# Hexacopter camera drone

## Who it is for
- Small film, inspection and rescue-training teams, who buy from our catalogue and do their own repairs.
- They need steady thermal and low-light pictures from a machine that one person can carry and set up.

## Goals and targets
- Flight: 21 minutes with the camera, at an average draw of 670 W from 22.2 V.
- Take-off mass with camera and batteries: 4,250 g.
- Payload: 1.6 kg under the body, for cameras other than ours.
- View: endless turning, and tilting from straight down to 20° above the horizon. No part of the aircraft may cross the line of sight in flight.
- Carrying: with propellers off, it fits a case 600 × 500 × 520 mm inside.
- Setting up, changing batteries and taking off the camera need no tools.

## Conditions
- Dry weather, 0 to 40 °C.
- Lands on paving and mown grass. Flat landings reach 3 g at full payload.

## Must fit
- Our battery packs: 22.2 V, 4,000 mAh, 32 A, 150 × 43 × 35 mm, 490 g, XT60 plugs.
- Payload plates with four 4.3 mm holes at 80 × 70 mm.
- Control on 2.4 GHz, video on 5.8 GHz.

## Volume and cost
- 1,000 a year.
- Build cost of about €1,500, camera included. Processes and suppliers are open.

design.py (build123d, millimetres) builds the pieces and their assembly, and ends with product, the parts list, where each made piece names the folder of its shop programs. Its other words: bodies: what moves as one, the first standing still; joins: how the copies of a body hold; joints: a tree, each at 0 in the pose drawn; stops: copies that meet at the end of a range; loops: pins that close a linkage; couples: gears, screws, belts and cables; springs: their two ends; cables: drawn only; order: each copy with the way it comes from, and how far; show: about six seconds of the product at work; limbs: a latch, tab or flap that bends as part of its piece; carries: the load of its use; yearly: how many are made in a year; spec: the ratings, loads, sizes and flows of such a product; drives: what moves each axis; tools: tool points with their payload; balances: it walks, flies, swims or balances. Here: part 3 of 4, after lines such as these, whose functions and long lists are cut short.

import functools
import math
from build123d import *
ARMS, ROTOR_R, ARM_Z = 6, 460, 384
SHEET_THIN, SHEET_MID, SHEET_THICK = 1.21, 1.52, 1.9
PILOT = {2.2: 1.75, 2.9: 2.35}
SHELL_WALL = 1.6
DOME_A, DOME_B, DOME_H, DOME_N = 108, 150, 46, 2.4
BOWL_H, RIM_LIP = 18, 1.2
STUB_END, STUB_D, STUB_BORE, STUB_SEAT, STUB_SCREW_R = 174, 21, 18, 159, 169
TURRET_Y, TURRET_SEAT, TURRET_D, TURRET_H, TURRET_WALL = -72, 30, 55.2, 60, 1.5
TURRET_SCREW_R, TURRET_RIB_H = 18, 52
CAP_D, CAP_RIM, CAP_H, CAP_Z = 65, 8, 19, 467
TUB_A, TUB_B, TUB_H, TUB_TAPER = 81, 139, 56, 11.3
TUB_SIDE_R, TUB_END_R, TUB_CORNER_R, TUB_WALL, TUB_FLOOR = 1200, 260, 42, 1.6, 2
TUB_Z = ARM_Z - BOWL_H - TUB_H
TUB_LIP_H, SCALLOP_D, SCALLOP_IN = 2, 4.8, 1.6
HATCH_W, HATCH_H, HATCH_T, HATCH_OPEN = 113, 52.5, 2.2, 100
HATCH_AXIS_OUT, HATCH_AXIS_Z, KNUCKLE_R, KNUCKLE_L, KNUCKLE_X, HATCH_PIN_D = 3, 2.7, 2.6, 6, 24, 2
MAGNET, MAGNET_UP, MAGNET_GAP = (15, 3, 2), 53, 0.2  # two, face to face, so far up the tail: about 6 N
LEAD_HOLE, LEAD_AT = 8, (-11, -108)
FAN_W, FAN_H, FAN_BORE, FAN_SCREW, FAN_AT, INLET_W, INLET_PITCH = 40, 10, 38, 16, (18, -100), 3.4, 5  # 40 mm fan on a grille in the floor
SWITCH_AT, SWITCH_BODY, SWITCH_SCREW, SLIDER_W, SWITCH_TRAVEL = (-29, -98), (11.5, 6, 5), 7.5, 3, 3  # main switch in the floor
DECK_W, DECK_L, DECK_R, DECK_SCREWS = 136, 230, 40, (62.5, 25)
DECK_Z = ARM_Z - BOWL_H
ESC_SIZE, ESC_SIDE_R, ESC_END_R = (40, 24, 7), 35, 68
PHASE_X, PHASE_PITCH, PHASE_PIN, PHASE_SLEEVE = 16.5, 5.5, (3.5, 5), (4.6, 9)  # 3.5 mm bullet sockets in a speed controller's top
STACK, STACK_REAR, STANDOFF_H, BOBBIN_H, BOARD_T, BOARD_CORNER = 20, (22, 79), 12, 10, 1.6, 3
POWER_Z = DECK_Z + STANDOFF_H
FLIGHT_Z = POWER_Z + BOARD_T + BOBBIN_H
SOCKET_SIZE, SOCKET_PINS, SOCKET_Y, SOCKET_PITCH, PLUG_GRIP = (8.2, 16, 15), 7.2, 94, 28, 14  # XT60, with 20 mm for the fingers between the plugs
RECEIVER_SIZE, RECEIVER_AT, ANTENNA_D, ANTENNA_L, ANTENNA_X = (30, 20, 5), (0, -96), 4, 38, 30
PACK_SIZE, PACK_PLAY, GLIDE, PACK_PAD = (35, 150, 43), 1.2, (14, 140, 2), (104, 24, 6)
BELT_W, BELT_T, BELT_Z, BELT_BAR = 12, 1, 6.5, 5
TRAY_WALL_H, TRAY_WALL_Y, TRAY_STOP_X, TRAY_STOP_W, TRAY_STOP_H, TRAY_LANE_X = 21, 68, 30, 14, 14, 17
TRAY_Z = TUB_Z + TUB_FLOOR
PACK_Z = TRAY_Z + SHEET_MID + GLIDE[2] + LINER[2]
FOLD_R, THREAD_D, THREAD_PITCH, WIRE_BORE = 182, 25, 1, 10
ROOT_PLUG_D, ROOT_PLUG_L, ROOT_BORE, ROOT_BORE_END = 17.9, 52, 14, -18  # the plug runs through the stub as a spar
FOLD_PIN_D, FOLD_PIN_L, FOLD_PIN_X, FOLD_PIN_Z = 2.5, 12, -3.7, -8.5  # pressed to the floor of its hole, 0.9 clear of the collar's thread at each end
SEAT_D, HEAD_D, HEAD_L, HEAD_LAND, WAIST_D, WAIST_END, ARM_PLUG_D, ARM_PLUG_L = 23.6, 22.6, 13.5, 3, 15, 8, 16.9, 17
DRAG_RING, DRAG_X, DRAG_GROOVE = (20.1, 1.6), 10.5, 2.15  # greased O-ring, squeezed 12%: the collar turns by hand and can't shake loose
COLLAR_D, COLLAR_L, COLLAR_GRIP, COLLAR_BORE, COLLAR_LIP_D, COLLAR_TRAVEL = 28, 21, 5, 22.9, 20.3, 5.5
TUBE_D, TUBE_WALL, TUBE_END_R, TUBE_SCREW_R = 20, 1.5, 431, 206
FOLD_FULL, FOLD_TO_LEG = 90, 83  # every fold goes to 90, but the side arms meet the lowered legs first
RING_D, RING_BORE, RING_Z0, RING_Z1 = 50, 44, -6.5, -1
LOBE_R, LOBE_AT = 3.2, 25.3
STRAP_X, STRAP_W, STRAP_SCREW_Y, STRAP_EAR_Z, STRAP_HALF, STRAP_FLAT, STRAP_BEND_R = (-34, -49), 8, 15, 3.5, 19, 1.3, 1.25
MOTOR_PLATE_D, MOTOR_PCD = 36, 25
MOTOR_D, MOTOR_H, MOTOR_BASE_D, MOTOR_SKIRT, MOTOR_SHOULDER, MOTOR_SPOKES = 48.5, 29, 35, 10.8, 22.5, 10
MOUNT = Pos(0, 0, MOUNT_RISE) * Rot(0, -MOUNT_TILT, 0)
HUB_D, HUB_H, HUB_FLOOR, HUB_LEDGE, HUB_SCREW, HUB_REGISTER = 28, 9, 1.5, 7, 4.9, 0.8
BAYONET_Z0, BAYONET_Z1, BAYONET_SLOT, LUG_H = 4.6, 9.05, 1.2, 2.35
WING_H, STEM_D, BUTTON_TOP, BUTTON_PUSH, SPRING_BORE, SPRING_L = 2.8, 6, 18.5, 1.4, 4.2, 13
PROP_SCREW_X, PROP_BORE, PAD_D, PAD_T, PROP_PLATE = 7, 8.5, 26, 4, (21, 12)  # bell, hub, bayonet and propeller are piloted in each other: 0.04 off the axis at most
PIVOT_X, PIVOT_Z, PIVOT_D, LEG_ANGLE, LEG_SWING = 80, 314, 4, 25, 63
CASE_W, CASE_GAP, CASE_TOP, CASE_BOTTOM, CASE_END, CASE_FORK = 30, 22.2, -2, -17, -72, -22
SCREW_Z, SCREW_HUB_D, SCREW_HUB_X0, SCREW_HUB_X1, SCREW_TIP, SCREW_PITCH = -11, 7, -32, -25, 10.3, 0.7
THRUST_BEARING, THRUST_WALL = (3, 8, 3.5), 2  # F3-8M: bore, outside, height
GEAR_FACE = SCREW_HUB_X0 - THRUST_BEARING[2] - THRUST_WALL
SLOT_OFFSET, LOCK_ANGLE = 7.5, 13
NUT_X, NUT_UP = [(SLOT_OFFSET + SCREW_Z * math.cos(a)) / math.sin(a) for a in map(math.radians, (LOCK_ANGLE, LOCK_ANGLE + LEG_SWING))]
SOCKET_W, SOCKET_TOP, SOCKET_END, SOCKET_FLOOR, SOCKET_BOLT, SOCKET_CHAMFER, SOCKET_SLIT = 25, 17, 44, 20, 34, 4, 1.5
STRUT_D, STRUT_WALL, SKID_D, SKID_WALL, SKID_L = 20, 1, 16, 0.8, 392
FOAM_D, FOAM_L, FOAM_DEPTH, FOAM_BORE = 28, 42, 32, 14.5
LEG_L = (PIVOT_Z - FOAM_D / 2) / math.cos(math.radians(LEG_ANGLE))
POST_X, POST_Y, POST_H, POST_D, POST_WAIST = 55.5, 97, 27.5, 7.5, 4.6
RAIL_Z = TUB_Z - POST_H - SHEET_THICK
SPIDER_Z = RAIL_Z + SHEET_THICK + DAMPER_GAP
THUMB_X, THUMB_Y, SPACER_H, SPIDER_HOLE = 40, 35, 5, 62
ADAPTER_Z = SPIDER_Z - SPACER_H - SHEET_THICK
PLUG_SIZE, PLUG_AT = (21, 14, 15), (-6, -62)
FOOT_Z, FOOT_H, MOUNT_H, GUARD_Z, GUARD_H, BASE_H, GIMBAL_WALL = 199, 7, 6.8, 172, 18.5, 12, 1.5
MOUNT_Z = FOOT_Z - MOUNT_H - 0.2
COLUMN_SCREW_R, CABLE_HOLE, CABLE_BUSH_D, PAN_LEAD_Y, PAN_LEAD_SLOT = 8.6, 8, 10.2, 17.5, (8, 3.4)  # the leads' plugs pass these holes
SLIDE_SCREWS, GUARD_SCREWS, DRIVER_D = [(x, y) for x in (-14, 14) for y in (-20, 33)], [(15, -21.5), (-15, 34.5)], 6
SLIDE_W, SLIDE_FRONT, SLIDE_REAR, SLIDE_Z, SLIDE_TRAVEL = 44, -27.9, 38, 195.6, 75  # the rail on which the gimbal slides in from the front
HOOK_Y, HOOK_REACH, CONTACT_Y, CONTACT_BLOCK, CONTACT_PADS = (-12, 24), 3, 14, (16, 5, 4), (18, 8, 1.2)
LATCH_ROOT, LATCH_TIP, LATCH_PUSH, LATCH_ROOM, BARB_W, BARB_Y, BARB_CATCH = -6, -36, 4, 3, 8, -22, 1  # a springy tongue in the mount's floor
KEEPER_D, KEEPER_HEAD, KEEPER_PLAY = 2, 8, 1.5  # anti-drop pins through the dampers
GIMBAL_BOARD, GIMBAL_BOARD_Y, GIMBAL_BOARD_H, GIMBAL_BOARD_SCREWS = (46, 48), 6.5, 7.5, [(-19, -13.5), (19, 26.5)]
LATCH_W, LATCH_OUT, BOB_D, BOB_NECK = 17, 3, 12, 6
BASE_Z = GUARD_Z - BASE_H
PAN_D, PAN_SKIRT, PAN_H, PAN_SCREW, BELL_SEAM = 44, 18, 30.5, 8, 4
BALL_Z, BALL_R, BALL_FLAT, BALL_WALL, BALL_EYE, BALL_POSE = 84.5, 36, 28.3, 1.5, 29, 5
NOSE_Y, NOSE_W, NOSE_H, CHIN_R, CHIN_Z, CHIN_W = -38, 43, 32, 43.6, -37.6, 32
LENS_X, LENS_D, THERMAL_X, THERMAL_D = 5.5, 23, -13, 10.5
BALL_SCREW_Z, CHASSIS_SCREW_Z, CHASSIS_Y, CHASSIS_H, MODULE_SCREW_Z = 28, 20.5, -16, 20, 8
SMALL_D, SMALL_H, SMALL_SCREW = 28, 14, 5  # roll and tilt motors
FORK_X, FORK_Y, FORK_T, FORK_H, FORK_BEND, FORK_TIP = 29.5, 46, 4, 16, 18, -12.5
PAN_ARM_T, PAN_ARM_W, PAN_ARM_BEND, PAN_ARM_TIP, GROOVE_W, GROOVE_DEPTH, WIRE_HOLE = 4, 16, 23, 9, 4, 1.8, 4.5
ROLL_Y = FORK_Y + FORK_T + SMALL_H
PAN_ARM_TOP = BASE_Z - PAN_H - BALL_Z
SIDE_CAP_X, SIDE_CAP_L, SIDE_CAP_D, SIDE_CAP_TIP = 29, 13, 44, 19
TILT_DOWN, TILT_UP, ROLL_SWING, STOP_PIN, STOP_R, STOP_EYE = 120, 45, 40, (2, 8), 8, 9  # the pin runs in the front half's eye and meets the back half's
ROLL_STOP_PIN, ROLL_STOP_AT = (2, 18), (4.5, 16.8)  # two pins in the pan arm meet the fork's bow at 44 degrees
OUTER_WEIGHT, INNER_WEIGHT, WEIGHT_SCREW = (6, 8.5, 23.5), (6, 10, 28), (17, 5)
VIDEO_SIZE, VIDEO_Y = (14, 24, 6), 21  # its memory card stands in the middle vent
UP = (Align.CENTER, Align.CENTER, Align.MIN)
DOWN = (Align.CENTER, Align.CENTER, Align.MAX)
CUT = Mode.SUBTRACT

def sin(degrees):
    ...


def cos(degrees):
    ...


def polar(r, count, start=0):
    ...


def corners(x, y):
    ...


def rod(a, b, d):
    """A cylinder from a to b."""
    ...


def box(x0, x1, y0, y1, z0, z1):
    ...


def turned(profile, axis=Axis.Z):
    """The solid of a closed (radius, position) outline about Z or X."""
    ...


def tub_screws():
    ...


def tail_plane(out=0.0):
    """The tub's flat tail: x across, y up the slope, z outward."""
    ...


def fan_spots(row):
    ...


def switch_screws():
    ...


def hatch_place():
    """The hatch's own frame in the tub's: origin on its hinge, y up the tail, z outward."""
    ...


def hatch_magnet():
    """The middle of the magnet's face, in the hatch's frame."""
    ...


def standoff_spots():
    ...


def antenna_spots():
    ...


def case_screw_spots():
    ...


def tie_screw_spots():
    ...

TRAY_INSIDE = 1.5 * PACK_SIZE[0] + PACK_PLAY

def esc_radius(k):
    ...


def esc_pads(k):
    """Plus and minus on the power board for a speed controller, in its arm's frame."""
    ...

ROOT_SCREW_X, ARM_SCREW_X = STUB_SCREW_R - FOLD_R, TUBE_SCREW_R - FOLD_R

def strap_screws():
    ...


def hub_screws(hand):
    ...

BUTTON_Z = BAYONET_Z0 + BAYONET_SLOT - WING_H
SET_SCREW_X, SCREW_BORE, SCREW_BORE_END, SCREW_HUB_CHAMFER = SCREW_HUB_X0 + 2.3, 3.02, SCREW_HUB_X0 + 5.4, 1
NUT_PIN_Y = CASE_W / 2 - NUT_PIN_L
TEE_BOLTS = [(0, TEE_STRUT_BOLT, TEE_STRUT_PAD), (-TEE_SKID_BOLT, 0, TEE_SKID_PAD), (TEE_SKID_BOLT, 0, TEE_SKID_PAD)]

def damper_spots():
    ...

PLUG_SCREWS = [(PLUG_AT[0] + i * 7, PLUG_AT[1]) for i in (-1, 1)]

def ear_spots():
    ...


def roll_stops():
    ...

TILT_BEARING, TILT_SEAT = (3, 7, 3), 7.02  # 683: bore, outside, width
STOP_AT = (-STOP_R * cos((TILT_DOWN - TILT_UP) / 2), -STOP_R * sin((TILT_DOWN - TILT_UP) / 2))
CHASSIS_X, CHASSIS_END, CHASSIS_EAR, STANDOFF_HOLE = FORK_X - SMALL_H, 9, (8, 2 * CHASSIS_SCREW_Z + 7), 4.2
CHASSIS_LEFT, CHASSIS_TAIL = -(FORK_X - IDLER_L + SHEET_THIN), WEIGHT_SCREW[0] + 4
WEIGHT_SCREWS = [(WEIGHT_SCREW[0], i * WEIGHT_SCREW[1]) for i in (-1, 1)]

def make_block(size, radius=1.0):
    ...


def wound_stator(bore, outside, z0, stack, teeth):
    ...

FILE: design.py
# A gimbal motor: bell diameter, height, where the bell begins, base diameter, shaft, its bore, bearing outside and width, half the screw spacing in the base
PAN_MOTOR = (PAN_D, PAN_H, PAN_SKIRT + 0.5, 30, 10, 8, 15, 4, PAN_SCREW)
SMALL_MOTOR = (SMALL_D, SMALL_H, 4, SMALL_D, 6, 4, 10, 3, SMALL_SCREW)


def make_gimbal_stator(motor):
    """Base with angle sensor, bearing tube and windings."""
    d, h, skirt, base, _, _, race, _, screw = motor
    with BuildPart() as stator:
        add(turned([(race / 2, 0), (base / 2, 0), (base / 2, 3.5), (race / 2 + 1, 3.5), (race / 2 + 1, h - 3.3), (race / 2, h - 3.3)]))
        add(wound_stator(race + 2, d - 5.6, skirt + 1.2, h - skirt - 5.4, 12))
        with Locations(*corners(screw, screw)):
            Cylinder(1, 3.2, align=UP, mode=CUT)
    return stator.part


def make_gimbal_rotor(motor):
    d, h, skirt, _, shaft, bore, *_ = motor
    with BuildPart() as rotor:
        add(turned([(bore / 2, 0.4), (shaft / 2 - 0.02, 0.4), (shaft / 2 - 0.02, h - 2.8), (d / 2 - 2.4, h - 2.8), (d / 2 - 2.4, skirt), (d / 2, skirt), (d / 2, h - 0.8), (d / 2 - 0.8, h), (bore / 2, h)]))
        add(turned([(d / 2 - 0.3, skirt + BELL_SEAM), (d / 2 + 0.3, skirt + BELL_SEAM - 0.5), (d / 2 + 0.3, skirt + BELL_SEAM + 0.5)]), mode=CUT)  # where ring and cap meet
        with Locations(*[(x, y, h) for x, y in corners(SMALL_SCREW, SMALL_SCREW)]):
            Cylinder(1, 2.8, align=DOWN, mode=CUT)
    return rotor.part


def make_slip_ring_body():
    with BuildPart() as body:
        add(turned([(0, 1.5), (6.5, 1.5), (6.5, 0), (3.8, 0), (3.8, -14), (2, -14), (2, -3), (0, -3)]))
    return body.part


def make_slip_ring_rotor():
    with BuildPart() as rotor:
        add(turned([(0, -3.1), (1.95, -3.1), (1.95, -14.1), (3.97, -14.1), (3.97, -19), (0, -19)]))
    return rotor.part


GEAR_SIZE, GEAR_BOX_L, GEAR_CAN_L, GEAR_SHAFT_D, GEAR_SHAFT_L = (12, 10), 9, 15, 3, 10  # N20


def make_gear_motor():
    """The gearbox's front lies on z = 0, its 12 mm side along X."""
    (w, h), end = GEAR_SIZE, -GEAR_BOX_L - GEAR_CAN_L
    with BuildPart() as motor:
        Box(w, h, 1.5, align=DOWN)
        with Locations((0, 0, 1 - GEAR_BOX_L)):
            Box(w, h, 1, align=DOWN)
        with Locations((w / 2 - 1.1, 1.1 - h / 2, -0.5), (1.1 - w / 2, h / 2 - 1.1, -0.5)):  # posts between the plates
            Cylinder(1, GEAR_BOX_L - 1, align=DOWN)
        with Locations((-1.8, -1.8, 0.8 - GEAR_BOX_L)):  # a middle gear
            Cylinder(2.9, 3.2, align=UP)
        Cylinder(2, 0.8, align=UP)
        Cylinder(GEAR_SHAFT_D / 2 + 0.03, 4, mode=CUT)
        with Locations((-4.5, 0, 0), (4.5, 0, 0)):
            Cylinder(0.8, 4, mode=CUT)
        with BuildSketch(Plane.XY.offset(-GEAR_BOX_L)):
            Circle(w / 2)
            Rectangle(w + 1, h, mode=Mode.INTERSECT)
        extrude(amount=-GEAR_CAN_L)
        with Locations((0, 0, end)):
            Cylinder(2.5, 1, align=DOWN)
        with Locations((-4, 0, end), (4, 0, end)):  # terminals
            Box(0.4, 1.8, 3, align=DOWN)
    return motor.part


def make_gear_shaft():
    with BuildPart() as shaft:
        add(rod((0, 0, -4.5), (0, 0, GEAR_SHAFT_L), GEAR_SHAFT_D))
        add(box(-2, 2, 1, 2, 1, GEAR_SHAFT_L), mode=CUT)
        with BuildSketch(Plane.XY.offset(-4.5)):  # the last gear
            Circle(3.3)
            with PolarLocations(3.5, 22):
                Rectangle(0.9, 0.5)
        extrude(amount=2.8)
    return shaft.part


def make_camera():
    """Sensor board with thermal core and low-light lens; origin at the ball's centre."""
    back = CHASSIS_Y - SHEET_THIN
    with BuildPart() as camera:
        add(box(-19, 17, back - 4, back, -11, 11))
        add(box(THERMAL_X - 6, THERMAL_X + 6, back - 12, back - 3, -6, 6))
        add([rod((THERMAL_X, back - 11, 0), (THERMAL_X, NOSE_Y + 1.4, 0), THERMAL_D), rod((LENS_X, back - 3, 0), (LENS_X, NOSE_Y + 8, 0), 16)])
        r = LENS_D / 2
        add(Pos(LENS_X, NOSE_Y, 0) * Rot(-90, 0, 0) * turned([(0, 9), (r, 9), (r, 0.6), (r - 1.5, 0.6), (7.8, 3), (7, 3), (7, 5), (0, 5)]))
        add([rod((0, back, i * MODULE_SCREW_Z), (0, back - 3.5, i * MODULE_SCREW_Z), 2) for i in (-1, 1)], mode=CUT)
        add(rod((THERMAL_X, NOSE_Y, 0), (THERMAL_X, NOSE_Y + 2.8, 0), 8), mode=CUT)
    return camera.part


def make_lens(d, crown):
    with BuildPart() as lens:
        with BuildSketch(Plane.XZ):
            with BuildLine():
                Polyline((0, 1 + crown), (0, 0), (d / 2, 0), (d / 2, 1))
                TangentArc((0, 1 + crown), (d / 2, 1), tangent=(1, 0))
            make_face()
        revolve(axis=Axis.Z)
    return lens.part


def make_satellite_receiver():
    with BuildPart() as receiver:
        Cylinder(25.5, BOARD_T, align=UP)
        Box(25, 25, BOARD_T + 4, align=UP)
    return receiver.part


def make_status_light():
    with BuildPart() as lamp:
        add(turned([(0, 0), (2.9, 0), (2.9, 1), (2.5, 1), (2.5, 6.1), (2.1, 7.5), (1.2, 8.3), (0, 8.6)]))
        Box(3, 0.5, 4, align=DOWN)
    return lamp.part


def make_pack():
    with BuildPart() as pack:
        Box(*PACK_SIZE, align=UP)
        fillet(pack.edges().filter_by(Axis.Y), 3)
    return pack.part


def make_pack_pad():
    """Stuck under the deck; its edges are bevelled, so that the packs slide in under it."""
    with BuildPart() as pad:
        Box(*PACK_PAD, align=DOWN)
        chamfer(pad.edges().filter_by(Axis.X).group_by(Axis.Z)[0], 3)
    return pad.part


def make_pack_belt():
    """Each half is looped through a side guide; they are closed over the packs' ends, just inside the door."""
    t, out, end = BELT_T, TRAY_INSIDE + SHEET_MID, PACK_SIZE[1] / 2
    with BuildPart() as belt:
        with BuildSketch():
            with BuildLine():
                Polyline((0, end), (TRAY_INSIDE - t, end), (TRAY_INSIDE - t, TRAY_WALL_Y - BELT_BAR - t), (out + t, TRAY_WALL_Y - BELT_BAR - t), (out + t, TRAY_WALL_Y + t),
                         (TRAY_INSIDE, TRAY_WALL_Y + 4), (TRAY_INSIDE, end + t), (0, end + t), close=True)
            make_face()
            with Locations((TRAY_INSIDE, TRAY_WALL_Y)):
                Rectangle(SHEET_MID, BELT_BAR, align=(Align.MIN, Align.MAX), mode=CUT)
            mirror(about=Plane.YZ)
        extrude(amount=BELT_W)
    return belt.part


def phase_spots():
    return [(PHASE_X, j * PHASE_PITCH) for j in (-1, 0, 1)]


def make_speed_controller():
    with BuildPart() as controller:
        add(make_block(ESC_SIZE))
        with Locations(*[(x, y, ESC_SIZE[2]) for x, y in phase_spots()]):
            Cylinder(PHASE_PIN[0] / 2, PHASE_PIN[1] + 0.5, align=DOWN, mode=CUT)
    return controller.part


def make_phase_plug():
    (d, length), (sleeve, high) = PHASE_PIN, PHASE_SLEEVE
    with BuildPart() as plug:
        add(turned([(0, -length), (d / 2 - 0.5, -length), (d / 2 + 0.01, 0.8 - length), (d / 2 + 0.01, 0), (sleeve / 2, 0), (sleeve / 2, high), (0, high)]))
    return plug.part


def make_antenna():
    with BuildPart() as antenna:
        r = ANTENNA_D / 2
        add(turned([(0, -ANTENNA_L), (r - 0.8, -ANTENNA_L), (r, 1 - ANTENNA_L), (r, 0), (r + 1.5, 0), (r + 1.5, 2), (0, 2)]))
    return antenna.part


def make_fan_frame():
    with BuildPart() as frame:
        add(make_block((FAN_W, FAN_W, FAN_H), 3))
        Cylinder(FAN_BORE / 2, FAN_H, align=UP, mode=CUT)
        with BuildSketch(Plane.XY.offset(FAN_H - 1.5)):
            Circle(9)
            Rectangle(FAN_BORE + 1, 2)
            Rectangle(2, FAN_BORE + 1)
        extrude(amount=1.5)
        with Locations(*corners(FAN_SCREW, FAN_SCREW)):
            Cylinder(PILOT[2.9] / 2, FAN_H, align=UP, mode=CUT)
    return frame.part


def make_fan_rotor():
    with BuildPart() as rotor:
        with Locations((0, 0, 1)):
            Cylinder(9, FAN_H - 2.5, align=UP)
        with Locations((0, 0, 4.5)), PolarLocations(13, 7):
            Box(10, 8, 0.8, rotation=(35, 0, 0))
    return rotor.part


def make_switch_body():
    w, deep, high = SWITCH_BODY
    with BuildPart() as body:
        Box(w, deep, high, align=UP)
        Box(2 * SWITCH_SCREW + 4.5, deep, 1.5, align=UP)
        Box(SLIDER_W + SWITCH_TRAVEL, SLIDER_W + 0.1, 3, align=UP, mode=CUT)
        with Locations((0, 0, 1)):
            Box(SLIDER_W + SWITCH_TRAVEL, SLIDER_W + 1.6, 2, align=UP, mode=CUT)
        with Locations((-SWITCH_SCREW, 0), (SWITCH_SCREW, 0)):
            Cylinder(1, 1.5, align=UP, mode=CUT)
    return body.part


def make_switch_slider():
    with BuildPart() as slider:
        with Locations((0, 0, 1.03)):
            Box(SLIDER_W, SLIDER_W + 1.5, 1.94, align=UP)
            Box(SLIDER_W, SLIDER_W, 6, align=DOWN)
    return slider.part

def make_rail_contacts():
    with BuildPart() as contacts:
        add(make_block(CONTACT_BLOCK, 0.5))
        with GridLocations(2.54, 0, 6, 1):
            Cylinder(0.5, SLIDE_Z - MOUNT_Z - GIMBAL_WALL - CONTACT_PADS[2], align=DOWN)
    return contacts.part


BOB_LIP = 1.6
KEEPER_Z = MOUNT_Z + GIMBAL_WALL + BOB_LIP
KEEPER_L = KEEPER_Z - GUARD_Z + BOB_LIP + KEEPER_PLAY


def make_keeper_pin():
    r, head = KEEPER_D / 2, KEEPER_HEAD / 2
    with BuildPart() as keeper:
        add(turned([(0, -KEEPER_L - 2.5), (r - 0.5, -KEEPER_L - 2.5), (r, -KEEPER_L - 1.5), (r, 0), (head, 0), (head, 1), (0, 1)]))
    return keeper.part


def make_video_link():
    """With its memory card at the back, and its aerial hanging clear of the chassis."""
    with BuildPart() as link_module:
        Box(*VIDEO_SIZE)
        with Locations((0, VIDEO_SIZE[1] / 2)):
            Box(11, 2.3, 1, align=(Align.CENTER, Align.MIN, Align.CENTER))
        add(rod((3, -5, 0), (3, -5, -22), 3))
    return link_module.part


def keyed(w, length):
    """The XT60 outline: two corners are cut, so that it goes in one way only."""
    with BuildSketch() as plan:
        Rectangle(w, length)
        chamfer(plan.vertices().group_by(Axis.Y)[-1], w / 3.5)
    return plan.sketch


def make_pack_socket():
    w, length, h = SOCKET_SIZE
    with BuildPart() as socket:
        extrude(keyed(w, length), h)
        extrude(keyed(w - 1.6, length - 1.6), 7.5, mode=CUT)
    return socket.part


def make_pack_plug():
    w, length, _ = SOCKET_SIZE
    with BuildPart() as plug:
        extrude(keyed(w, length), -PLUG_GRIP)
        extrude(keyed(w - 1.56, length - 1.56), 7.3)
    return plug.part


def make_gimbal_plug():
    with BuildPart() as plug:
        add(make_block(PLUG_SIZE))
        with Locations(*[(x - PLUG_AT[0], 0) for x, _ in PLUG_SCREWS]):
            Cylinder(1, 5, align=UP, mode=CUT)
    return plug.part


# ======== Where each copy stands, what it moves with, and in which order it goes in
# Machine screws have a dry locking patch (no liquid thread locker, which cracks PC-ABS), pressed pins retaining compound; lead screws and collars are greased.
PLACES, BODIES, JOINS, JOINTS, STOPS, LOOPS, COUPLES, DRIVES, SPRINGS, LIMBS, CABLES, ORDER = {}, {"frame": []}, [], [], [], [], [], [], [], [], [], []
X, Y, Z = Vector(1, 0, 0), Vector(0, 1, 0), Vector(0, 0, 1)
HERE = Location()


def put(piece, place, body="frame"):
    PLACES.setdefault(piece, []).append(place)
    name = f"{piece}-{len(PLACES[piece])}"
    BODIES.setdefault(body, []).append(name)
    return name


def facing(point, way):
    """A place at a point, with its z along a way."""
    return Plane(point, z_dir=way).location


def spot(frame, *point):
    return [round(v, 3) for v in (frame * Pos(*point)).position]


def way(frame, vector):
    return [round(v, 5) + 0 for v in (frame * Pos(vector)).position - frame.position]


def step(steps, names, frame=HERE, source=None, travel=20, **more):
    steps.append({"put": [names] if isinstance(names, str) else list(names), **({"from": way(frame, source), "travel": travel} if source else {}), **more})


def fasten(steps, piece, frame, points, head, body="frame", travel=20):
    """Screws or nuts at these points of a frame, their heads toward head."""
    names = [put(piece, frame * facing(p, head), body) for p in points]
    step(steps, names, frame, head, travel)
    return names


def group(name, steps, into, frame=HERE, source=None, travel=20, **more):
    ORDER.append({"group": name, "steps": steps})
    step(into, "@" + name, frame, source, travel, **more)


def joint(name, kind, on, moves, frame, point, axis, **more):
    JOINTS.append({"name": name, "type": kind, "on": on, "moves": moves, "at": spot(frame, *point), "axis": way(frame, axis), **more})


def cable(d, colour, *points):
    """points: (body, frame, point, way along the cable)."""
    CABLES.append({"d": d, "finish": f"{colour} rubber", "through": [[body, spot(frame, *p), way(frame, Vector(w).normalized())] for body, frame, p, w in points]})


def run(frame, *points, body="frame"):
    return [(body, frame, p, w) for p, w in points]


MAIN, LAST = [], []
SHELL, TUB, DECK = Pos(0, 0, ARM_Z), Pos(0, 0, TUB_Z), Pos(0, 0, DECK_Z)
ARM_FRAMES = [SHELL * Rot(0, 0, 360 * k / ARMS) for k in range(ARMS)]


def place_shells():
    lower, upper = put("Lower shell", SHELL), put("Upper shell", SHELL)
    step(MAIN, lower)
    tail = TUB * tail_plane().location
    magnet = put("Magnet", tail * Pos(0, MAGNET_UP, -MAGNET_GAP - MAGNET[2]))
    step(MAIN, magnet, tail, -Y)
    roots = [put("Hinge root", frame * Pos(FOLD_R, 0, 0)) for frame in ARM_FRAMES]
    light = put("Status light", SHELL * facing((0, DOME_B - 3.2, 0), Y))
    step(MAIN, roots + [light], HERE, Z, 40)
    steps, seat = [], SHELL * Pos(0, TURRET_Y, TURRET_SEAT)
    turret, cap, receiver = put("Turret", seat), put("Turret cap", Pos(0, TURRET_Y, CAP_Z)), put("Satellite receiver", seat * Pos(0, 0, TURRET_RIB_H))
    step(steps, upper)
    step(steps, turret, HERE, Z, 30)
    fasten(steps, "Tapping screw 2.2x9.5", seat, [(x, y, -SHELL_WALL) for x, y in polar(TURRET_SCREW_R, 3, 90)], -Z, travel=40)
    step(steps, receiver, HERE, Z)
    step(steps, cap, HERE, Z)
    group("dome", steps, MAIN, HERE, Z, 60)
    for side in (1, -1):
        fasten(MAIN, "Button screw M2.5x5", SHELL, [(x, y, side * STUB_D / 2) for x, y in polar(STUB_SCREW_R, ARMS)], Z * side)
    JOINS.extend([[upper, lower, "glue"], [magnet, lower, "glue"], [light, lower, "glue"], [receiver, turret, "glue"], [cap, turret, "glue"]])
    JOINS.extend([root, shell, "glue"] for root in roots for shell in (lower, upper))


def place_deck():
    steps, deck = [], put("Deck", DECK * Pos(0, 0, -SHEET_THIN))
    step(steps, deck)
    units = [put("Speed controller", frame * Pos(esc_radius(k), 0, -BOWL_H)) for k, frame in enumerate(ARM_FRAMES)] + [put("Radio receiver", DECK * Pos(RECEIVER_AT))]
    step(steps, units, HERE, Z)
    JOINS.extend([unit, deck, "glue"] for unit in units)
    antennas, pad = [put("Antenna", DECK * Pos(p)) for p in antenna_spots()], put("Pack pad", DECK * Pos(0, 0, -SHEET_THIN))
    step(steps, antennas, HERE, Z, 45)
    step(steps, pad, HERE, -Z)
    JOINS.extend([stuck, deck, "glue"] for stuck in (*antennas, pad))
    step(steps, [put("Standoff", DECK * Pos(p)) for p in standoff_spots()], HERE, Z)
    fasten(steps, "Button screw M3x6", DECK, [(x, y, -SHEET_THIN) for x, y in standoff_spots()], -Z)
    power, board_steps = put("Power board", Pos(0, 0, POWER_Z)), []
    sockets = [put("Pack socket", Pos(i * SOCKET_PITCH, SOCKET_Y, POWER_Z - SOCKET_SIZE[2])) for i in (-1, 0, 1)]
    step(board_steps, power)
    step(board_steps, sockets, HERE, -Z)
    JOINS.extend([socket, power, "solder"] for socket in sockets)
    group("power board", board_steps, steps, HERE, Z, 30)
    fasten(steps, "Soft mount", HERE, [(x, y, POWER_Z + BOARD_T) for x, y in corners(STACK, STACK)], Z)
    fasten(steps, "Button screw M3x6", HERE, [(x, y, POWER_Z + BOARD_T) for x, y in standoff_spots()[4:]], Z)
    step(steps, put("Flight controller", Pos(0, 0, FLIGHT_Z)), HERE, Z)
    fasten(steps, "Button screw M3x5", HERE, [(x, y, FLIGHT_Z + BOARD_T) for x, y in corners(STACK, STACK)], Z)
    for k, frame in enumerate(ARM_FRAMES):  # the arms' leads are plugged in while the deck hangs under the bay on their loops
        plugs = [put("Phase plug", frame * Pos(esc_radius(k) + x, y, ESC_SIZE[2] - BOWL_H)) for x, y in phase_spots()]
        step(steps, plugs, HERE, Z)
        JOINS.extend([plug, units[k], "press"] for plug in plugs)
    group("deck", steps, MAIN, HERE, -Z, 60)
    fasten(MAIN, "Tapping screw 2.2x6.5", DECK, [(x, y, -SHEET_THIN) for x, y in corners(*DECK_SCREWS)], -Z)


LEG_FRAMES = {"right": Pos(PIVOT_X, 0, PIVOT_Z), "left": Rot(0, 0, 180) * Pos(PIVOT_X, 0, PIVOT_Z)}


def place_actuator(side, into):
    frame, leg, nut_body, screw_body = LEG_FRAMES[side], f"{side} leg", f"{side} nut", f"{side} screw"
    case, steps, drive = put("Actuator case", frame), [], []
    gear_frame = frame * Plane((GEAR_FACE, 0, SCREW_Z), x_dir=Y, z_dir=X).location
    motor, shaft = put("Gear motor", gear_frame), put("Gear motor shaft", gear_frame, screw_body)
    thrust = [put("Thrust seat", gear_frame * Pos(0, 0, THRUST_WALL)), put("Thrust washer", gear_frame * Pos(0, 0, SCREW_HUB_X0 - GEAR_FACE - 1), screw_body)]
    screw, nut = put("Lead screw", frame * Pos(0, 0, SCREW_Z), screw_body), put("Lead nut", frame * Pos(NUT_X, 0, 0), nut_body)
    step(drive, [motor, shaft])
    step(drive, thrust, frame, X)
    step(drive, screw, frame, X)
    fasten(drive, "Set screw M2", frame, [(SET_SCREW_X, 0, SCREW_Z + SCREW_HUB_D / 2)], Z, screw_body)
    step(drive, nut, frame, X, 32)
    step(steps, case)
    group(f"{side} drive", drive, steps, frame, Z, 30)
    pad = put("Motor pad", frame * Pos(GEAR_FACE - GEAR_BOX_L - GEAR_CAN_L / 2, 0, SCREW_Z + 5))
    step(steps, pad, frame, Z)
    yoke = put("Leg yoke", frame * Rot(0, -LEG_ANGLE, 0), leg)
    step(steps, yoke, frame, Vector(sin(LEG_ANGLE), 0, -cos(LEG_ANGLE)), 40)
    pivot = put("Pivot pin", frame * facing((0, -CASE_W / 2, 0), Y))
    step(steps, pivot, frame, Y, 35)
    pins = [fasten(steps, "Nut pin", frame, [(NUT_X, i * NUT_PIN_Y, SCREW_Z)], Y * i, nut_body)[0] for i in (-1, 1)]
    group(f"{side} actuator", steps, into, HERE, -Z, 40)
    JOINS.extend([[pivot, case, "press"], [pad, motor, "glue"], *[[nut_pin, nut, "press"] for nut_pin in pins]])
    joint(leg, "hinge", "frame", leg, frame, (0, 0, 0), -Y, range=[0, LEG_SWING], lifted=True)
    joint(nut_body, "slide", "frame", nut_body, frame, (NUT_X, 0, SCREW_Z), X, range=[0, round(NUT_UP - NUT_X, 3)], lifted=True)
    joint(screw_body, "hinge", "frame", screw_body, frame, (GEAR_FACE, 0, SCREW_Z), X)
    LOOPS.append({"between": [leg, nut_body], "type": "slot", "at": spot(frame, NUT_X, 0, SCREW_Z), "axis": way(frame, Y), "along": way(frame, Vector(cos(LOCK_ANGLE), 0, sin(LOCK_ANGLE)))})
    COUPLES.append({"follows": screw_body, "drive": nut_body, "ratio": -360 / SCREW_PITCH, "between": [screw, nut]})
    STOPS.extend({"joint": nut_body, "at": end, "between": [pins[0], case]} for end in (0, round(NUT_UP - NUT_X, 3)))
    # The motor's 15 N mm (43 at the driver's limit) on a greased M4 x 0.7 push 37 N, on a lever of 9.5 mm at the least; a stroke is 27.6 turns and takes about 9 s.
    DRIVES.append({"joint": leg, "by": [motor, shaft], "rated": 0.35, "peak": 1.0, "speed": 7, "brake": True})


def place_tub():
    steps, tub = [], put("Tub", TUB)
    step(steps, tub)
    tray, top = put("Battery tray", Pos(0, 0, TRAY_Z)), TRAY_Z + SHEET_MID
    step(steps, tray, HERE, Z, 70)
    for side in LEG_FRAMES:
        place_actuator(side, steps)
    fasten(steps, "Button screw M2.5x10", HERE, [(x, y, top) for x, y in case_screw_spots()], Z, travel=70)
    step(steps, put("Leg tie", Pos(0, 0, PIVOT_Z + CASE_BOTTOM - SHEET_MID)), HERE, -Z)
    fasten(steps, "Button screw M2.5x6", HERE, [(x, y, PIVOT_Z + CASE_BOTTOM - SHEET_MID) for x, y in tie_screw_spots()], -Z)
    grommet = put("Grommet", TUB * Pos(LEAD_AT))
    step(steps, grommet, HERE, Z)
    step(steps, put("Cable tie", TUB * Pos(*LEAD_AT, TUB_FLOOR + 1.5)), in_place="tied")  # takes the pull on the gimbal's lead
    JOINS.append([grommet, tub, "snap"])
    step(steps, [put("Frame post", Pos(x, y, TUB_Z - POST_H)) for x, y in corners(POST_X, POST_Y)], HERE, -Z)
    fasten(steps, "Button screw M3x6", HERE, [(x, y, top) for x, y in corners(POST_X, POST_Y)], Z, travel=70)
    glides = [put("Pack glide", Pos(i * PACK_SIZE[0], 0, top)) for i in (-1, 0, 1)]
    step(steps, glides, HERE, Z, 70)
    liner = put("Pack liner", Pos(0, 0, top + GLIDE[2]))
    step(steps, liner, HERE, Z, 70)
    JOINS.extend([glide, other, "glue"] for glide in glides for other in (tray, liner))
    step(steps, [put(part, TUB * Pos(*FAN_AT, TUB_FLOOR)) for part in ("Fan frame", "Fan rotor")], HERE, Z, 70)
    fasten(steps, "Tapping screw 2.9x9.5", TUB, [(x, y, 0) for x, y in fan_spots(1)], -Z)
    seat = TUB * Pos(*SWITCH_AT, TUB_FLOOR)
    switch, slider = put("Switch body", seat), put("Switch slider", seat * Pos(-SWITCH_TRAVEL / 2, 0, 0), "switch")
    step(steps, [switch, slider], HERE, Z, 70)
    fasten(steps, "Pan screw M2x4", TUB, [(x, y, 0) for x, y in switch_screws()], -Z)
    joint("switch", "slide", "frame", "switch", seat, (0, 0, 0), X, range=[0, SWITCH_TRAVEL], holds_by=[slider, switch])
    STOPS.extend({"joint": "switch", "at": end, "between": [slider, switch]} for end in (0, SWITCH_TRAVEL))
    group("tub", steps, MAIN, HERE, -Z, 40)
    fasten(MAIN, "Tapping screw 2.2x9.5", TUB, [(x, y, TUB_H - TUB_LIP_H) for x, y in tub_screws()], -Z)
    packs = [put("Pack", Pos(i * PACK_SIZE[0], 0, PACK_Z)) for i in (-1, 0, 1)]
    for pack in packs:
        step(MAIN, pack, HERE, Y, 220)
    belt = put("Pack belt", Pos(0, 0, TRAY_Z + BELT_Z))
    step(MAIN, belt, in_place="tied")
    JOINS.extend([[belt, tray, "tie"], *[[pack, liner, "rests"] for pack in packs]])
    plugs = [put("Pack plug", Pos(i * SOCKET_PITCH, SOCKET_Y, POWER_Z - SOCKET_SIZE[2])) for i in (-1, 0, 1)]
    step(MAIN, plugs, path=[[0, 0, -12], [0, 60, 0]])
    JOINS.extend([plug, f"Pack socket-{k + 1}", "press"] for k, plug in enumerate(plugs))  # plugged in by hand and held by their contacts
    frame = TUB * hatch_place()
    hatch, magnet, door = put("Hatch", frame, "hatch"), put("Magnet", frame * Pos(hatch_magnet()), "hatch"), []
    step(door, hatch)
    step(door, magnet, frame, -Z)
    group("hatch", door, MAIN, HERE, Y, 40)
    JOINS.append([magnet, hatch, "glue"])
    for i in (-1, 1):
        hinge_pin = put("Hatch pin", frame * facing((i * (KNUCKLE_X - KNUCKLE_L), 0, 0), X * i))
        step(MAIN, hinge_pin, frame, X * i)
        JOINS.append([hinge_pin, tub, "glue"])
    joint("hatch", "hinge", "frame", "hatch", frame, (0, 0, 0), X, range=[0, HATCH_OPEN], holds_by=[magnet, "Magnet-1"])
    STOPS.extend({"joint": "hatch", "at": end, "between": [hatch, tub]} for end in (0, HATCH_OPEN))


def place_leg(side):
    frame, leg, steps = LEG_FRAMES[side] * Rot(0, -LEG_ANGLE, 0), f"{side} leg", []
    foot = frame * Plane((0, 0, -LEG_L), x_dir=Y, z_dir=X).location  # x along the skid, y up the strut, z outward
    strut = put("Strut", frame * Plane((0, 0, -SOCKET_FLOOR), x_dir=-Z, z_dir=X).location, leg)
    skid = put("Skid", foot * Pos(-SKID_L / 2, 0, 0), leg)
    halves = [put("Tee half", foot * Rot(0, turn, 0), leg) for turn in (180, 0)]
    step(steps, halves[0])
    step(steps, [strut, skid], foot, Z, 30)
    step(steps, halves[1], foot, Z, 30)
    fasten(steps, "Button screw M3x30", foot, TEE_BOLTS[:1], Z, leg, 40)
    fasten(steps, "Button screw M3x25", foot, TEE_BOLTS[1:], Z, leg, 40)
    fasten(steps, "Dome nut M3", foot, [(x, y, -pad) for x, y, pad in TEE_BOLTS], -Z, leg)
    for i in (-1, 1):
        foam = put("Foam end", foot * facing((i * (SKID_L / 2 - FOAM_DEPTH), 0, 0), X * i), leg)
        step(steps, foam, foot, X * i, 45)
        JOINS.append([foam, skid, "press"])
    group(leg, steps, MAIN, frame, -Z, 40)
    fasten(MAIN, "Button screw M3x30", frame, [(0, -SOCKET_W / 2, -SOCKET_BOLT)], -Y, leg, 40)
    fasten(MAIN, "Lock nut M3", frame, [(0, SOCKET_W / 2, -SOCKET_BOLT)], Y, leg)


def place_arm(k):
    n, frame = k + 1, ARM_FRAMES[k]
    arm, collar_body, rotor, prop_body, button_body = (f"{name} {n}" for name in ("arm", "collar", "rotor", "propeller", "button"))
    fold, tip, root = frame * Pos(FOLD_R, 0, 0), frame * Pos(ROTOR_R, 0, 0), f"Hinge root-{n}"
    front, hand = "orange" if k > 3 else "black", -1 if k % 2 else 1
    turning = "ccw" if hand > 0 else "cw"

    knuckle, hinge_pin = put("Hinge knuckle", fold, arm), put("Fold pin", fold * facing((FOLD_PIN_X, -FOLD_PIN_L / 2, FOLD_PIN_Z), Y))
    boom, collar = put("Arm tube", fold * Pos(HEAD_L, 0, 0), arm), put("Collar", fold, collar_body)
    step(MAIN, knuckle, frame, X)
    step(MAIN, hinge_pin, frame, Y, 25)
    step(MAIN, put("Drag ring", fold * facing((DRAG_X, 0, 0), X), arm), frame, X, 30)
    step(MAIN, collar, frame, X, 45)
    step(MAIN, boom, frame, X, 30)
    for side in (1, -1):
        fasten(MAIN, "Button screw M2.5x5", fold, [(ARM_SCREW_X, 0, side * TUBE_D / 2)], Z * side, arm)
    JOINS.extend([[hinge_pin, root, "press"], [boom, knuckle, "glue"]])

    steps, motor = [], tip * MOUNT * Pos(0, 0, RING_Z0)
    mount = put(f"Motor mount {front}", tip * MOUNT, arm)
    step(steps, mount)
    step(steps, put("Motor plate", motor * Pos(0, 0, -SHEET_MID), arm), motor, -Z)
    fasten(steps, "Button screw M2.5x6", motor, [(x, y, -SHEET_MID) for x, y in polar(LOBE_AT, 4, 45)], -Z, arm)
    spin = motor * Rot(0, 0, 90)
    base, bell = put("Motor base", motor, arm), put("Motor bell", spin, rotor)
    inside = [put("Motor windings", motor, arm), put("Motor magnets", spin, rotor)] + [put("Motor bearing", motor * Pos(0, 0, z), arm) for z in (2, 18)]
    step(steps, [base, bell, *inside], motor, Z, 30)
    fasten(steps, "Button screw M3x5", motor, [(x, y, -SHEET_MID) for x, y in polar(MOTOR_PCD / 2, 4)], -Z, arm)
    seat = spin * Pos(0, 0, MOTOR_H)
    spring, button, hub = put("Lock spring", seat, rotor), put("Lock button", seat * Pos(0, 0, BUTTON_Z), button_body), put(f"Lock hub {turning}", seat, rotor)
    step(steps, spring, seat, Z)
    step(steps, button, seat, Z)
    step(steps, hub, seat, Z, 25)
    fasten(steps, "Button screw M2.5x5", seat, [(x, y, HUB_FLOOR) for x, y in hub_screws(hand)], Z, rotor)
    group(f"motor {n}", steps, MAIN, frame, X, 40)

    upper = [put(f"{name} {front}", tip * Pos(x, 0, 0), arm) for name, x in zip(("Strap", "Pinned strap"), STRAP_X)]
    lower = [put(f"Strap {front}", tip * Pos(x, 0, 0) * Rot(180, 0, 0), arm) for x in STRAP_X]
    step(MAIN, upper, frame, Z)
    step(MAIN, lower, frame, -Z)
    ear = STRAP_EAR_Z + SHEET_THIN
    fasten(MAIN, "Button screw M3x12", tip, [(x, y, ear) for x, y in strap_screws()], Z, arm)
    fasten(MAIN, "Dome nut M3", tip, [(x, y, -ear) for x, y in strap_screws()], -Z, arm)
    fasten(MAIN, "Tapping screw 2.2x4.5", tip, [(STRAP_X[1], 0, TUBE_D / 2 + SHEET_THIN)], Z, arm)

    steps, pad = [], seat * Pos(0, 0, BAYONET_Z1 + PAD_T / 2)
    bayonet = put(f"Bayonet {turning}", seat * Pos(0, 0, BAYONET_Z0), prop_body)
    step(steps, bayonet)
    step(steps, put(f"Propeller {turning}", pad, prop_body), seat, Z)
    step(steps, put("Propeller plate", pad * Pos(0, 0, PAD_T / 2), prop_body), seat, Z)
    fasten(steps, "Button screw M2.5x10", pad, [(i * PROP_SCREW_X, 0, PAD_T / 2 + SHEET_THICK) for i in (-1, 1)], Z, prop_body)
    group(prop_body, steps, LAST, seat, Z, 25, turn={"at": spot(seat, 0, 0, 0), "axis": way(seat, Z * hand), "angle": 90}, aside={button: way(seat, -Z * BUTTON_PUSH)})

    folds = FOLD_FULL if k % 3 else FOLD_TO_LEG
    joint(f"fold {n}", "hinge", "frame", arm, fold, (FOLD_PIN_X, 0, FOLD_PIN_Z), Y, range=[0, folds], after={f"{collar_body}.slide": COLLAR_TRAVEL}, holds_by=[collar, root])
    # The collar is a union nut that stays on the arm: five turns unscrew it from the root, and only then it slides freely
    joint(collar_body, "turn-slide", arm, collar_body, fold, (0, 0, 0), X, range=[0, COLLAR_TRAVEL], holds_by=[collar, root])
    joint(rotor, "hinge", arm, rotor, seat, (0, 0, 0), Z * hand)
    joint(button_body, "slide", rotor, button_body, seat, (0, 0, BUTTON_Z), -Z, range=[0, BUTTON_Z])
    joint(f"lock {n}", "hinge", rotor, prop_body, seat, (0, 0, BAYONET_Z0), Z * hand, range=[0, 90], after={button_body: BUTTON_PUSH}, holds_by=[button, bayonet])
    STOPS.extend([{"joint": f"fold {n}", "at": 0, "between": [knuckle, root]}, {"joint": button_body, "at": 0, "between": [button, bayonet]}, {"joint": button_body, "at": BUTTON_Z, "between": [button, bell]}])
    STOPS.extend({"joint": f"lock {n}", "at": end, "between": [bayonet, hub]} for end in (0, 90))
    if k % 3:
        STOPS.append({"joint": f"fold {n}", "at": folds, "between": [knuckle, root]})
    SPRINGS.append({"copy": spring, "from": [rotor, spot(seat, 0, 0, 0)], "to": [button_body, spot(seat, 0, 0, SPRING_L)]})
    # 0.028 N m/A. Hover: 8 N at 3,000 rpm, 0.19 N m. The throttle ends at 5,000 rpm: 22 N, 0.52 N m, 19 A.
    DRIVES.append({"joint": rotor, "by": [base, bell], "rated": 0.35, "peak": 0.65, "speed": 30000})


def place_payload():
    steps, rails = [], [put("Frame rail", Rot(0, 0, turn) * Pos(0, 0, RAIL_Z)) for turn in (0, 180)]
    spider, top = put("Spider", Pos(0, 0, SPIDER_Z)), SPIDER_Z + SHEET_THICK
    step(steps, spider)
    fasten(steps, "Button screw M4x16", HERE, [(x, y, top) for x, y in corners(THUMB_X, THUMB_Y)], Z)
    fasten(steps, "Spacer", HERE, [(x, y, SPIDER_Z) for x, y in corners(THUMB_X, THUMB_Y)], -Z)  # they lock the screws as studs
    dampers = [put("Frame damper", Pos(x, y, RAIL_Z + SHEET_THICK)) for x, y in damper_spots()]
    step(steps, dampers, HERE, -Z)
    step(steps, rails, HERE, -Z)
    JOINS.extend([damper, other, "snap"] for damper, (x, y) in zip(dampers, damper_spots()) for other in (spider, rails[y < 0]))
    group("payload frame", steps, MAIN, HERE, -Z, 60)
    fasten(MAIN, "Button screw M3x6", HERE, [(x, y, RAIL_Z) for x, y in corners(POST_X, POST_Y)], -Z)


BALL = Pos(0, 0, BALL_Z)
CAMERA = BALL * Rot(-BALL_POSE, 0, 0)
SENSOR_Z = -(MODULE_SCREW_Z + CHASSIS_SCREW_Z) / 2
VIDEO_X = CHASSIS_LEFT + SHEET_THIN + INNER_WEIGHT[0] + VIDEO_SIZE[0] / 2


def place_gimbal_motor(name, motor, frame, fixed, moving, turn=HERE):
    h, width = motor[1], motor[7]
    stator, rotor = put(f"{name} stator", frame, fixed), put(f"{name} rotor", turn * frame, moving)
    return [stator, rotor] + [put(f"{name} bearing", frame * Pos(0, 0, z), fixed) for z in (0.5, h - 3.3 - width)]


def line_hole(steps, piece, frame, mouth, inward, body):
    """A bush in a hole where the gimbal's cables twist."""
    bush = put("Cable bush", frame * facing(mouth, inward), body)
    step(steps, bush, frame, -inward, 6)
    JOINS.append([bush, piece, "glue"])

def place_gimbal():
    ball = []
    chassis = put("Camera chassis", CAMERA, "camera")
    step(ball, chassis)
    line_hole(ball, chassis, CAMERA, (CHASSIS_X, 0, 0), -X, "camera")
    idler = put("Idler standoff", CAMERA * facing((CHASSIS_LEFT + SHEET_THIN, 0, 0), -X), "camera")
    step(ball, idler, CAMERA, X, 16)
    camera = [put("Camera", CAMERA, "camera"), put("Camera lens", CAMERA * facing((LENS_X, NOSE_Y + 5, 0), -Y), "camera"), put("Thermal window", CAMERA * facing((THERMAL_X, NOSE_Y + 2.8, 0), -Y), "camera")]
    step(ball, camera, CAMERA, -Y)
    fasten(ball, "Pan screw M2x4", CAMERA, [(0, CHASSIS_Y, i * MODULE_SCREW_Z) for i in (-1, 1)], Y, "camera", 40)
    tilt = place_gimbal_motor("Axis motor", SMALL_MOTOR, CAMERA * Plane((CHASSIS_X, 0, 0), x_dir=Y, z_dir=X).location, "camera", "fork", BALL * CAMERA.inverse())
    step(ball, tilt, CAMERA, X)
    fasten(ball, "Pan screw M2x4", CAMERA, [(CHASSIS_X - SHEET_THIN, y, z) for y, z in corners(SMALL_SCREW, SMALL_SCREW)], -X, "camera", 6)
    sensor = put("Gimbal sensor", CAMERA * Plane((0, CHASSIS_Y, SENSOR_Z), x_dir=X, z_dir=Y).location, "camera")
    step(ball, sensor, CAMERA, Y, 40)
    step(ball, put("Ball front", CAMERA, "camera"), CAMERA, -Y, 50)
    fasten(ball, "Tapping screw 2.2x6.5", CAMERA, [(0, CHASSIS_Y, i * CHASSIS_SCREW_Z) for i in (-1, 1)], Y, "camera", 40)
    inner, outside = put("Inner weight", CAMERA * Pos(CHASSIS_LEFT + SHEET_THIN, 0, 0), "camera"), CHASSIS_LEFT - OUTER_WEIGHT[0]
    step(ball, [inner, put("Outer weight", CAMERA * Pos(outside, 0, 0), "camera")], CAMERA, Y, 30)
    fasten(ball, "Pan screw M2x12", CAMERA, [(outside, y, z) for y, z in WEIGHT_SCREWS], -X, "camera")
    video = put("Video link", CAMERA * Pos(VIDEO_X, VIDEO_Y, 0), "camera")
    step(ball, video, CAMERA, Y, 40)
    step(ball, put("Ball back", CAMERA, "camera"), CAMERA, Y, 50)
    fasten(ball, "Tapping screw 2.2x6.5", CAMERA, [(0, 2, i * BALL_SCREW_Z) for i in (-1, 1)], Y, "camera", 40)
    JOINS.extend([[idler, chassis, "press"], [video, inner, "glue"], [sensor, chassis, "glue"]])

    head, fork = [], put("Roll fork", BALL, "fork")
    step(head, fork)
    line_hole(head, fork, BALL, (0, FORK_Y, 0), Y, "fork")
    line_hole(head, fork, BALL, (FORK_X, 0, 0), X, "fork")
    bearing = [put(f"Idler {ring} ring", BALL * facing((-FORK_X, 0, 0), -X), body) for ring, body in (("outer", "fork"), ("inner", "camera"))]
    step(head, bearing, HERE, -X)
    roll = place_gimbal_motor("Axis motor", SMALL_MOTOR, BALL * Plane((0, ROLL_Y, 0), x_dir=X, z_dir=-Y).location, "pan arm", "fork")
    step(head, roll, HERE, Y)
    fasten(head, "Pan screw M2x6", BALL, [(x, FORK_Y, z) for x, z in corners(SMALL_SCREW, SMALL_SCREW)], -Y, "fork")
    group("ball", ball, head, HERE, -Y, 70)
    fasten(head, "Pan screw M2x6", BALL, [(FORK_X + FORK_T, y, z) for y, z in corners(SMALL_SCREW, SMALL_SCREW)], X, "fork")
    fasten(head, "Button screw M3x8", BALL, [(-FORK_X - TILT_BEARING[2], 0, 0)], -X, "camera")
    stop = put("Stop pin", BALL * facing((-FORK_X - FORK_T, *STOP_AT), X), "fork")
    step(head, stop, HERE, -X)
    for i in (-1, 1):
        cap = put("Side cap", BALL * Plane((i * SIDE_CAP_X, 0, 0), x_dir=Y, z_dir=X * i).location, "fork")
        step(head, cap, HERE, X * i)
        JOINS.append([cap, fork, "glue"])
    JOINS.extend([[stop, fork, "press"], [bearing[0], fork, "glue"]])  # the bearing is set once its screw is tight, which takes up the fork's bending tolerance

    steps, floor = [], Pos(0, 0, BASE_Z + GIMBAL_WALL)
    base = put("Gimbal base", Pos(0, 0, BASE_Z), "gimbal")
    step(steps, base)
    pan = place_gimbal_motor("Pan motor", PAN_MOTOR, Pos(0, 0, BASE_Z) * Rot(180, 0, 0), "gimbal", "pan arm")
    step(steps, pan, HERE, -Z, 30)
    step(steps, put("Pan plate", floor, "gimbal"), HERE, Z)
    fasten(steps, "Pan screw M2x5", floor, [(x, y, SHEET_THIN) for x, y in corners(PAN_SCREW, PAN_SCREW)], Z, "gimbal")
    slip = [put("Slip ring body", floor, "gimbal"), put("Slip ring rotor", floor, "pan arm")]
    step(steps, slip, HERE, Z, 35)
    JOINS.extend([[slip[0], base, "glue"], [slip[1], pan[1], "glue"]])
    pan_arm = put("Pan arm", BALL, "pan arm")
    step(steps, pan_arm, HERE, -Z)
    line_hole(steps, pan_arm, BALL, (0, ROLL_Y, 0), Y, "pan arm")
    fasten(steps, "Pan screw M2x6", BALL, [(x, y, PAN_ARM_TOP - PAN_ARM_T) for x, y in corners(SMALL_SCREW, SMALL_SCREW)], -Z, "pan arm")
    group("camera head", head, steps, HERE, -Z, 90)
    fasten(steps, "Pan screw M2x6", BALL, [(x, ROLL_Y + PAN_ARM_T, z) for x, z in corners(SMALL_SCREW, SMALL_SCREW)], Y, "pan arm")
    roll_pins = fasten(steps, "Roll stop pin", BALL, [(x, ROLL_Y + PAN_ARM_T - ROLL_STOP_PIN[1], z) for x, z in roll_stops()], Y, "pan arm", 25)
    JOINS.extend([roll_pin, pan_arm, "press"] for roll_pin in roll_pins)
    step(steps, put("Gimbal board", Pos(0, 0, BASE_Z + GIMBAL_BOARD_H), "gimbal"), HERE, Z)
    fasten(steps, "Tapping screw 2.2x6.5", HERE, [(x, y, BASE_Z + GIMBAL_BOARD_H + BOARD_T) for x, y in GIMBAL_BOARD_SCREWS], Z, "gimbal")

    # The dampers are pulled through both floors while these are open; the guard's screws are then driven through the mount
    guard, mount, isolator = put("Damper guard", Pos(0, 0, GUARD_Z), "gimbal"), put("Gimbal mount", Pos(0, 0, MOUNT_Z), "gimbal"), []
    bobs = [put("Gimbal damper", Pos(x, y, GUARD_Z + GIMBAL_WALL), "gimbal") for x, y in ear_spots()]
    pads = put("Gimbal contacts", Pos(0, CONTACT_Y, MOUNT_Z + GIMBAL_WALL), "gimbal")
    step(isolator, guard)
    step(isolator, bobs, HERE, Z, 30)
    step(isolator, mount, HERE, Z)
    keepers = fasten(isolator, "Anti-drop pin", HERE, [(x, y, KEEPER_Z) for x, y in ear_spots()], Z, "gimbal", 35)
    washers = fasten(isolator, "Anti-drop washer", HERE, [(x, y, KEEPER_Z - KEEPER_L) for x, y in ear_spots()], -Z, "gimbal")
    step(isolator, pads, HERE, Z)
    group("isolator", isolator, steps, HERE, Z)
    fasten(steps, "Tapping screw 2.2x6.5", HERE, [(x, y, GUARD_Z + GIMBAL_WALL) for x, y in GUARD_SCREWS], Z, "gimbal", 35)

    adapter, top = [], ADAPTER_Z + SHEET_THICK
    step(adapter, put("Adapter post", Pos(0, 0, FOOT_Z)))
    rail, contacts = put("Gimbal rail", Pos(0, 0, SLIDE_Z)), put("Rail contacts", Pos(0, CONTACT_Y, SLIDE_Z))
    step(adapter, rail, HERE, -Z)
    fasten(adapter, "Tapping screw 2.2x6.5", HERE, [(x, y, SLIDE_Z) for x, y in SLIDE_SCREWS], -Z)
    step(adapter, contacts, HERE, -Z)
    step(adapter, put("Adapter plate", Pos(0, 0, ADAPTER_Z)), HERE, Z)
    fasten(adapter, "Tapping screw 2.9x9.5", HERE, [(x, y, top) for x, y in polar(COLUMN_SCREW_R, 3, 90)], Z)
    step(adapter, put("Gimbal plug", Pos(*PLUG_AT, top)), HERE, Z)
    fasten(adapter, "Pan screw M2x6", HERE, [(x, y, ADAPTER_Z) for x, y in PLUG_SCREWS], -Z)
    group("adapter", adapter, MAIN, HERE, -Z, 40)
    fasten(MAIN, "Wave washer", HERE, [(x, y, ADAPTER_Z) for x, y in corners(THUMB_X, THUMB_Y)], -Z)
    fasten(MAIN, "Thumb nut", HERE, [(x, y, ADAPTER_Z - 0.5) for x, y in corners(THUMB_X, THUMB_Y)], -Z)
    group("gimbal", steps, MAIN, HERE, -Y, SLIDE_TRAVEL)
    JOINS.extend([[pads, mount, "glue"], [contacts, rail, "glue"], *[[washer, keeper, "press"] for washer, keeper in zip(washers, keepers)]])
    JOINS.extend([bob, other, "snap"] for bob in bobs for other in (guard, mount))

    LIMBS.append({"name": "latch", "of": mount, "box": [[-LATCH_W / 2 - 0.5, LATCH_TIP - 1, -1], [LATCH_W / 2 + 0.5, LATCH_ROOT, MOUNT_H]],
                  "at": [0, LATCH_ROOT, MOUNT_Z + GIMBAL_WALL / 2], "axis": [1, 0, 0], "range": [0, LATCH_PUSH]})
    joint("gimbal", "slide", "frame", "gimbal", HERE, (0, 0, SLIDE_Z), -Y, range=[0, SLIDE_TRAVEL], comes_out=True, after={"latch": LATCH_PUSH}, holds_by=[mount, rail])
    STOPS.append({"joint": "gimbal", "at": 0, "between": [mount, rail]})
    joint("pan", "hinge", "gimbal", "pan arm", BALL, (0, 0, PAN_ARM_TOP), Z)
    joint("roll", "hinge", "pan arm", "fork", BALL, (0, FORK_Y + FORK_T, 0), Y, range=[-ROLL_SWING, ROLL_SWING])
    joint("tilt", "hinge", "fork", "camera", BALL, (0, 0, 0), -X, range=[-TILT_DOWN - BALL_POSE, TILT_UP - BALL_POSE])
    DRIVES.extend([{"joint": "pan", "by": pan[:2], "rated": 0.04, "peak": 0.08, "speed": 90}, {"joint": "roll", "by": roll[:2], "rated": 0.02, "peak": 0.035, "speed": 90},
                   {"joint": "tilt", "by": tilt[:2], "rated": 0.02, "peak": 0.035, "speed": 30}])


place_shells()
for arm_number in range(ARMS):
    place_arm(arm_number)
place_deck()
place_tub()
place_payload()
for leg_side in LEG_FRAMES:
    place_leg(leg_side)
place_gimbal()
ORDER.extend(MAIN + LAST)


# 22.2 V, 96 A at most (22 to 30 A in hover): three packs -> XT60 plugs -> a 40 A fuse each -> power board -> six 30 A fuses -> six 35 A speed controllers
#   -> three phase wires with bullet plugs, which pass the fold's bore one by one -> rotor motors.
#   The packs run in parallel and are charged as a set outside the aircraft; the flight controller reads their voltage and thermistors, and lands with 20% left or at 57 °C.
#   The main switch works two MOSFETs in the packs' return, which turn on slowly: with it off nothing is live, and nothing sparks, while the packs are plugged in.
# 12 V, 3 A, fused step-down on the power board: fan (42 W of losses warm its 8 m3/h by 16 K); two H-bridges -> twin leads -> leg motors.
#   Each bridge limits its motor to 0.15 A and reports the current. The flight controller stops a leg when that passes 0.1 A, and tells the end of the stroke from a jam by the time run.
#   belly lead -> gimbal plug -> the rail's contacts -> gimbal board -> three 3-phase drivers -> pan motor, and through the slip ring roll motor, tilt motor, their encoders, inertial sensor, camera and video link (1.3 A).
# 5 V, 3 A, fused step-down on the power board: ribbon -> flight controller (3.3 V, inertial sensor, barometer) -> satellite receiver with compass, radio receiver with two aerials; status light.
# Throttle: flight controller -> ribbon -> power board -> one lead to each speed controller. The stop button is on the radio and cuts all six throttles.
# The tub's leads have loops, so that it hangs 60 mm under the deck while they are plugged in from below. The USB port is behind the hatch.
BOARD_TOP, FLIGHT_TOP = POWER_Z + BOARD_T, FLIGHT_Z + BOARD_T
THROTTLE_PORTS = [(25, 0), (25, 52), (-25, 52), (-25, 0), (-25, -52), (25, -52)]
LEG_PORTS, GIMBAL_PORT, FAN_PORT, SWITCH_PORT = {"left": (-14, -66), "right": (14, -66)}, (0, -66), (8, -75), (-8, -75)  # under the board
RIBBON_PORT, SERVICE_PORT, LIGHT_PORT, USB_PORT = (0, 52), (0, -33), (0, 60), (-11, 83)
PACK_HEAT_PORTS = [(-20, 87), (8, 87), (20, 87)]  # the packs' thermistor leads are plugged in under the board, beside the pack sockets
FLIGHT_RIBBON, FLIGHT_SERVICE, FLIGHT_SATELLITE, FLIGHT_RADIO = (0, 21.5), (3, 14.6), (-6, -21.5), (8, -21.5)
RIBBON_NETS = ("+5V", "GND", "RIGHT_UP", "RIGHT_DOWN", "LIGHT", *[f"THROTTLE{k}" for k in range(ARMS, 0, -1)], "GIMBAL_TX", "GIMBAL_RX", "PACK_VOLTS", *[f"PACK_HEAT{k}" for k in (1, 2, 3)], "GND")
SERVICE_NETS = ("LEFT_AMPS", "RIGHT_AMPS", "LEFT_UP", "LEFT_DOWN", "GND", "USB_DP", "USB_DM")
GIMBAL_RING_PORT, GIMBAL_PAN_PORT, GIMBAL_SUPPLY_PORT = (0, -13), (0, 25), (0, -2)
SLACK_Z = (25, 22)  # the side and end arms' wires arch under the dome: enough for folding (15 mm) or for lowering the deck


def wire_arm(k):
    frame, arm, r, low = ARM_FRAMES[k], f"arm {k + 1}", esc_radius(k), -BOWL_H + ESC_SIZE[2] / 2
    motor = frame * Pos(ROTOR_R, 0, 0) * MOUNT * Pos(0, 0, RING_Z0)
    for j, (y, z) in zip((-1, 0, 1), ((-1.4, -0.6), (0, 1.8), (1.4, -0.6))):
        plug, mouth, high = r + PHASE_X, STUB_END - ROOT_PLUG_L, SLACK_Z[k % 3 > 0]
        arch = [((plug, PHASE_PITCH * j, high - 10), Z), ((plug + 10, 5 * j, high), X), (((plug + 10 + mouth) / 2 - 2, 4 * j, high / 2), (0.5 if k % 3 == 0 else 0.05, 0, -1))]
        cable(2.2, "black", *run(frame, ((plug, PHASE_PITCH * j, ESC_SIZE[2] + PHASE_SLEEVE[1] - BOWL_H), Z), *arch, ((mouth, 2.4 * j, z), X), ((140, y, z), X), ((FOLD_R - 20, y, z), X)),
              *run(frame, ((FOLD_R + 28, y, z), X), ((TUBE_END_R - 12, 2.4 * j, 0.8), X), body=arm), *run(motor, ((-MOTOR_BASE_D / 2 + 1, 2.4 * j, 7.3), X), ((-7, 2.4 * j, 7.3), X), body=arm))
    for colour, (x, y) in zip(("red", "black"), esc_pads(k)):
        cable(2.2, colour, *run(frame, ((r - ESC_SIZE[0] / 2, y, low), -X), ((x, y, POWER_Z - ARM_Z), Z)))
    start, port = Vector(spot(frame, r + 8, 0, -BOWL_H + ESC_SIZE[2])), Vector(*THROTTLE_PORTS[k], BOARD_TOP)
    middle = (start + port) / 2
    cable(1.2, "white", *run(HERE, (start, Z), ((middle.X, middle.Y, BOARD_TOP + 10), (port.X - start.X, port.Y - start.Y, 0)), (port, -Z)))
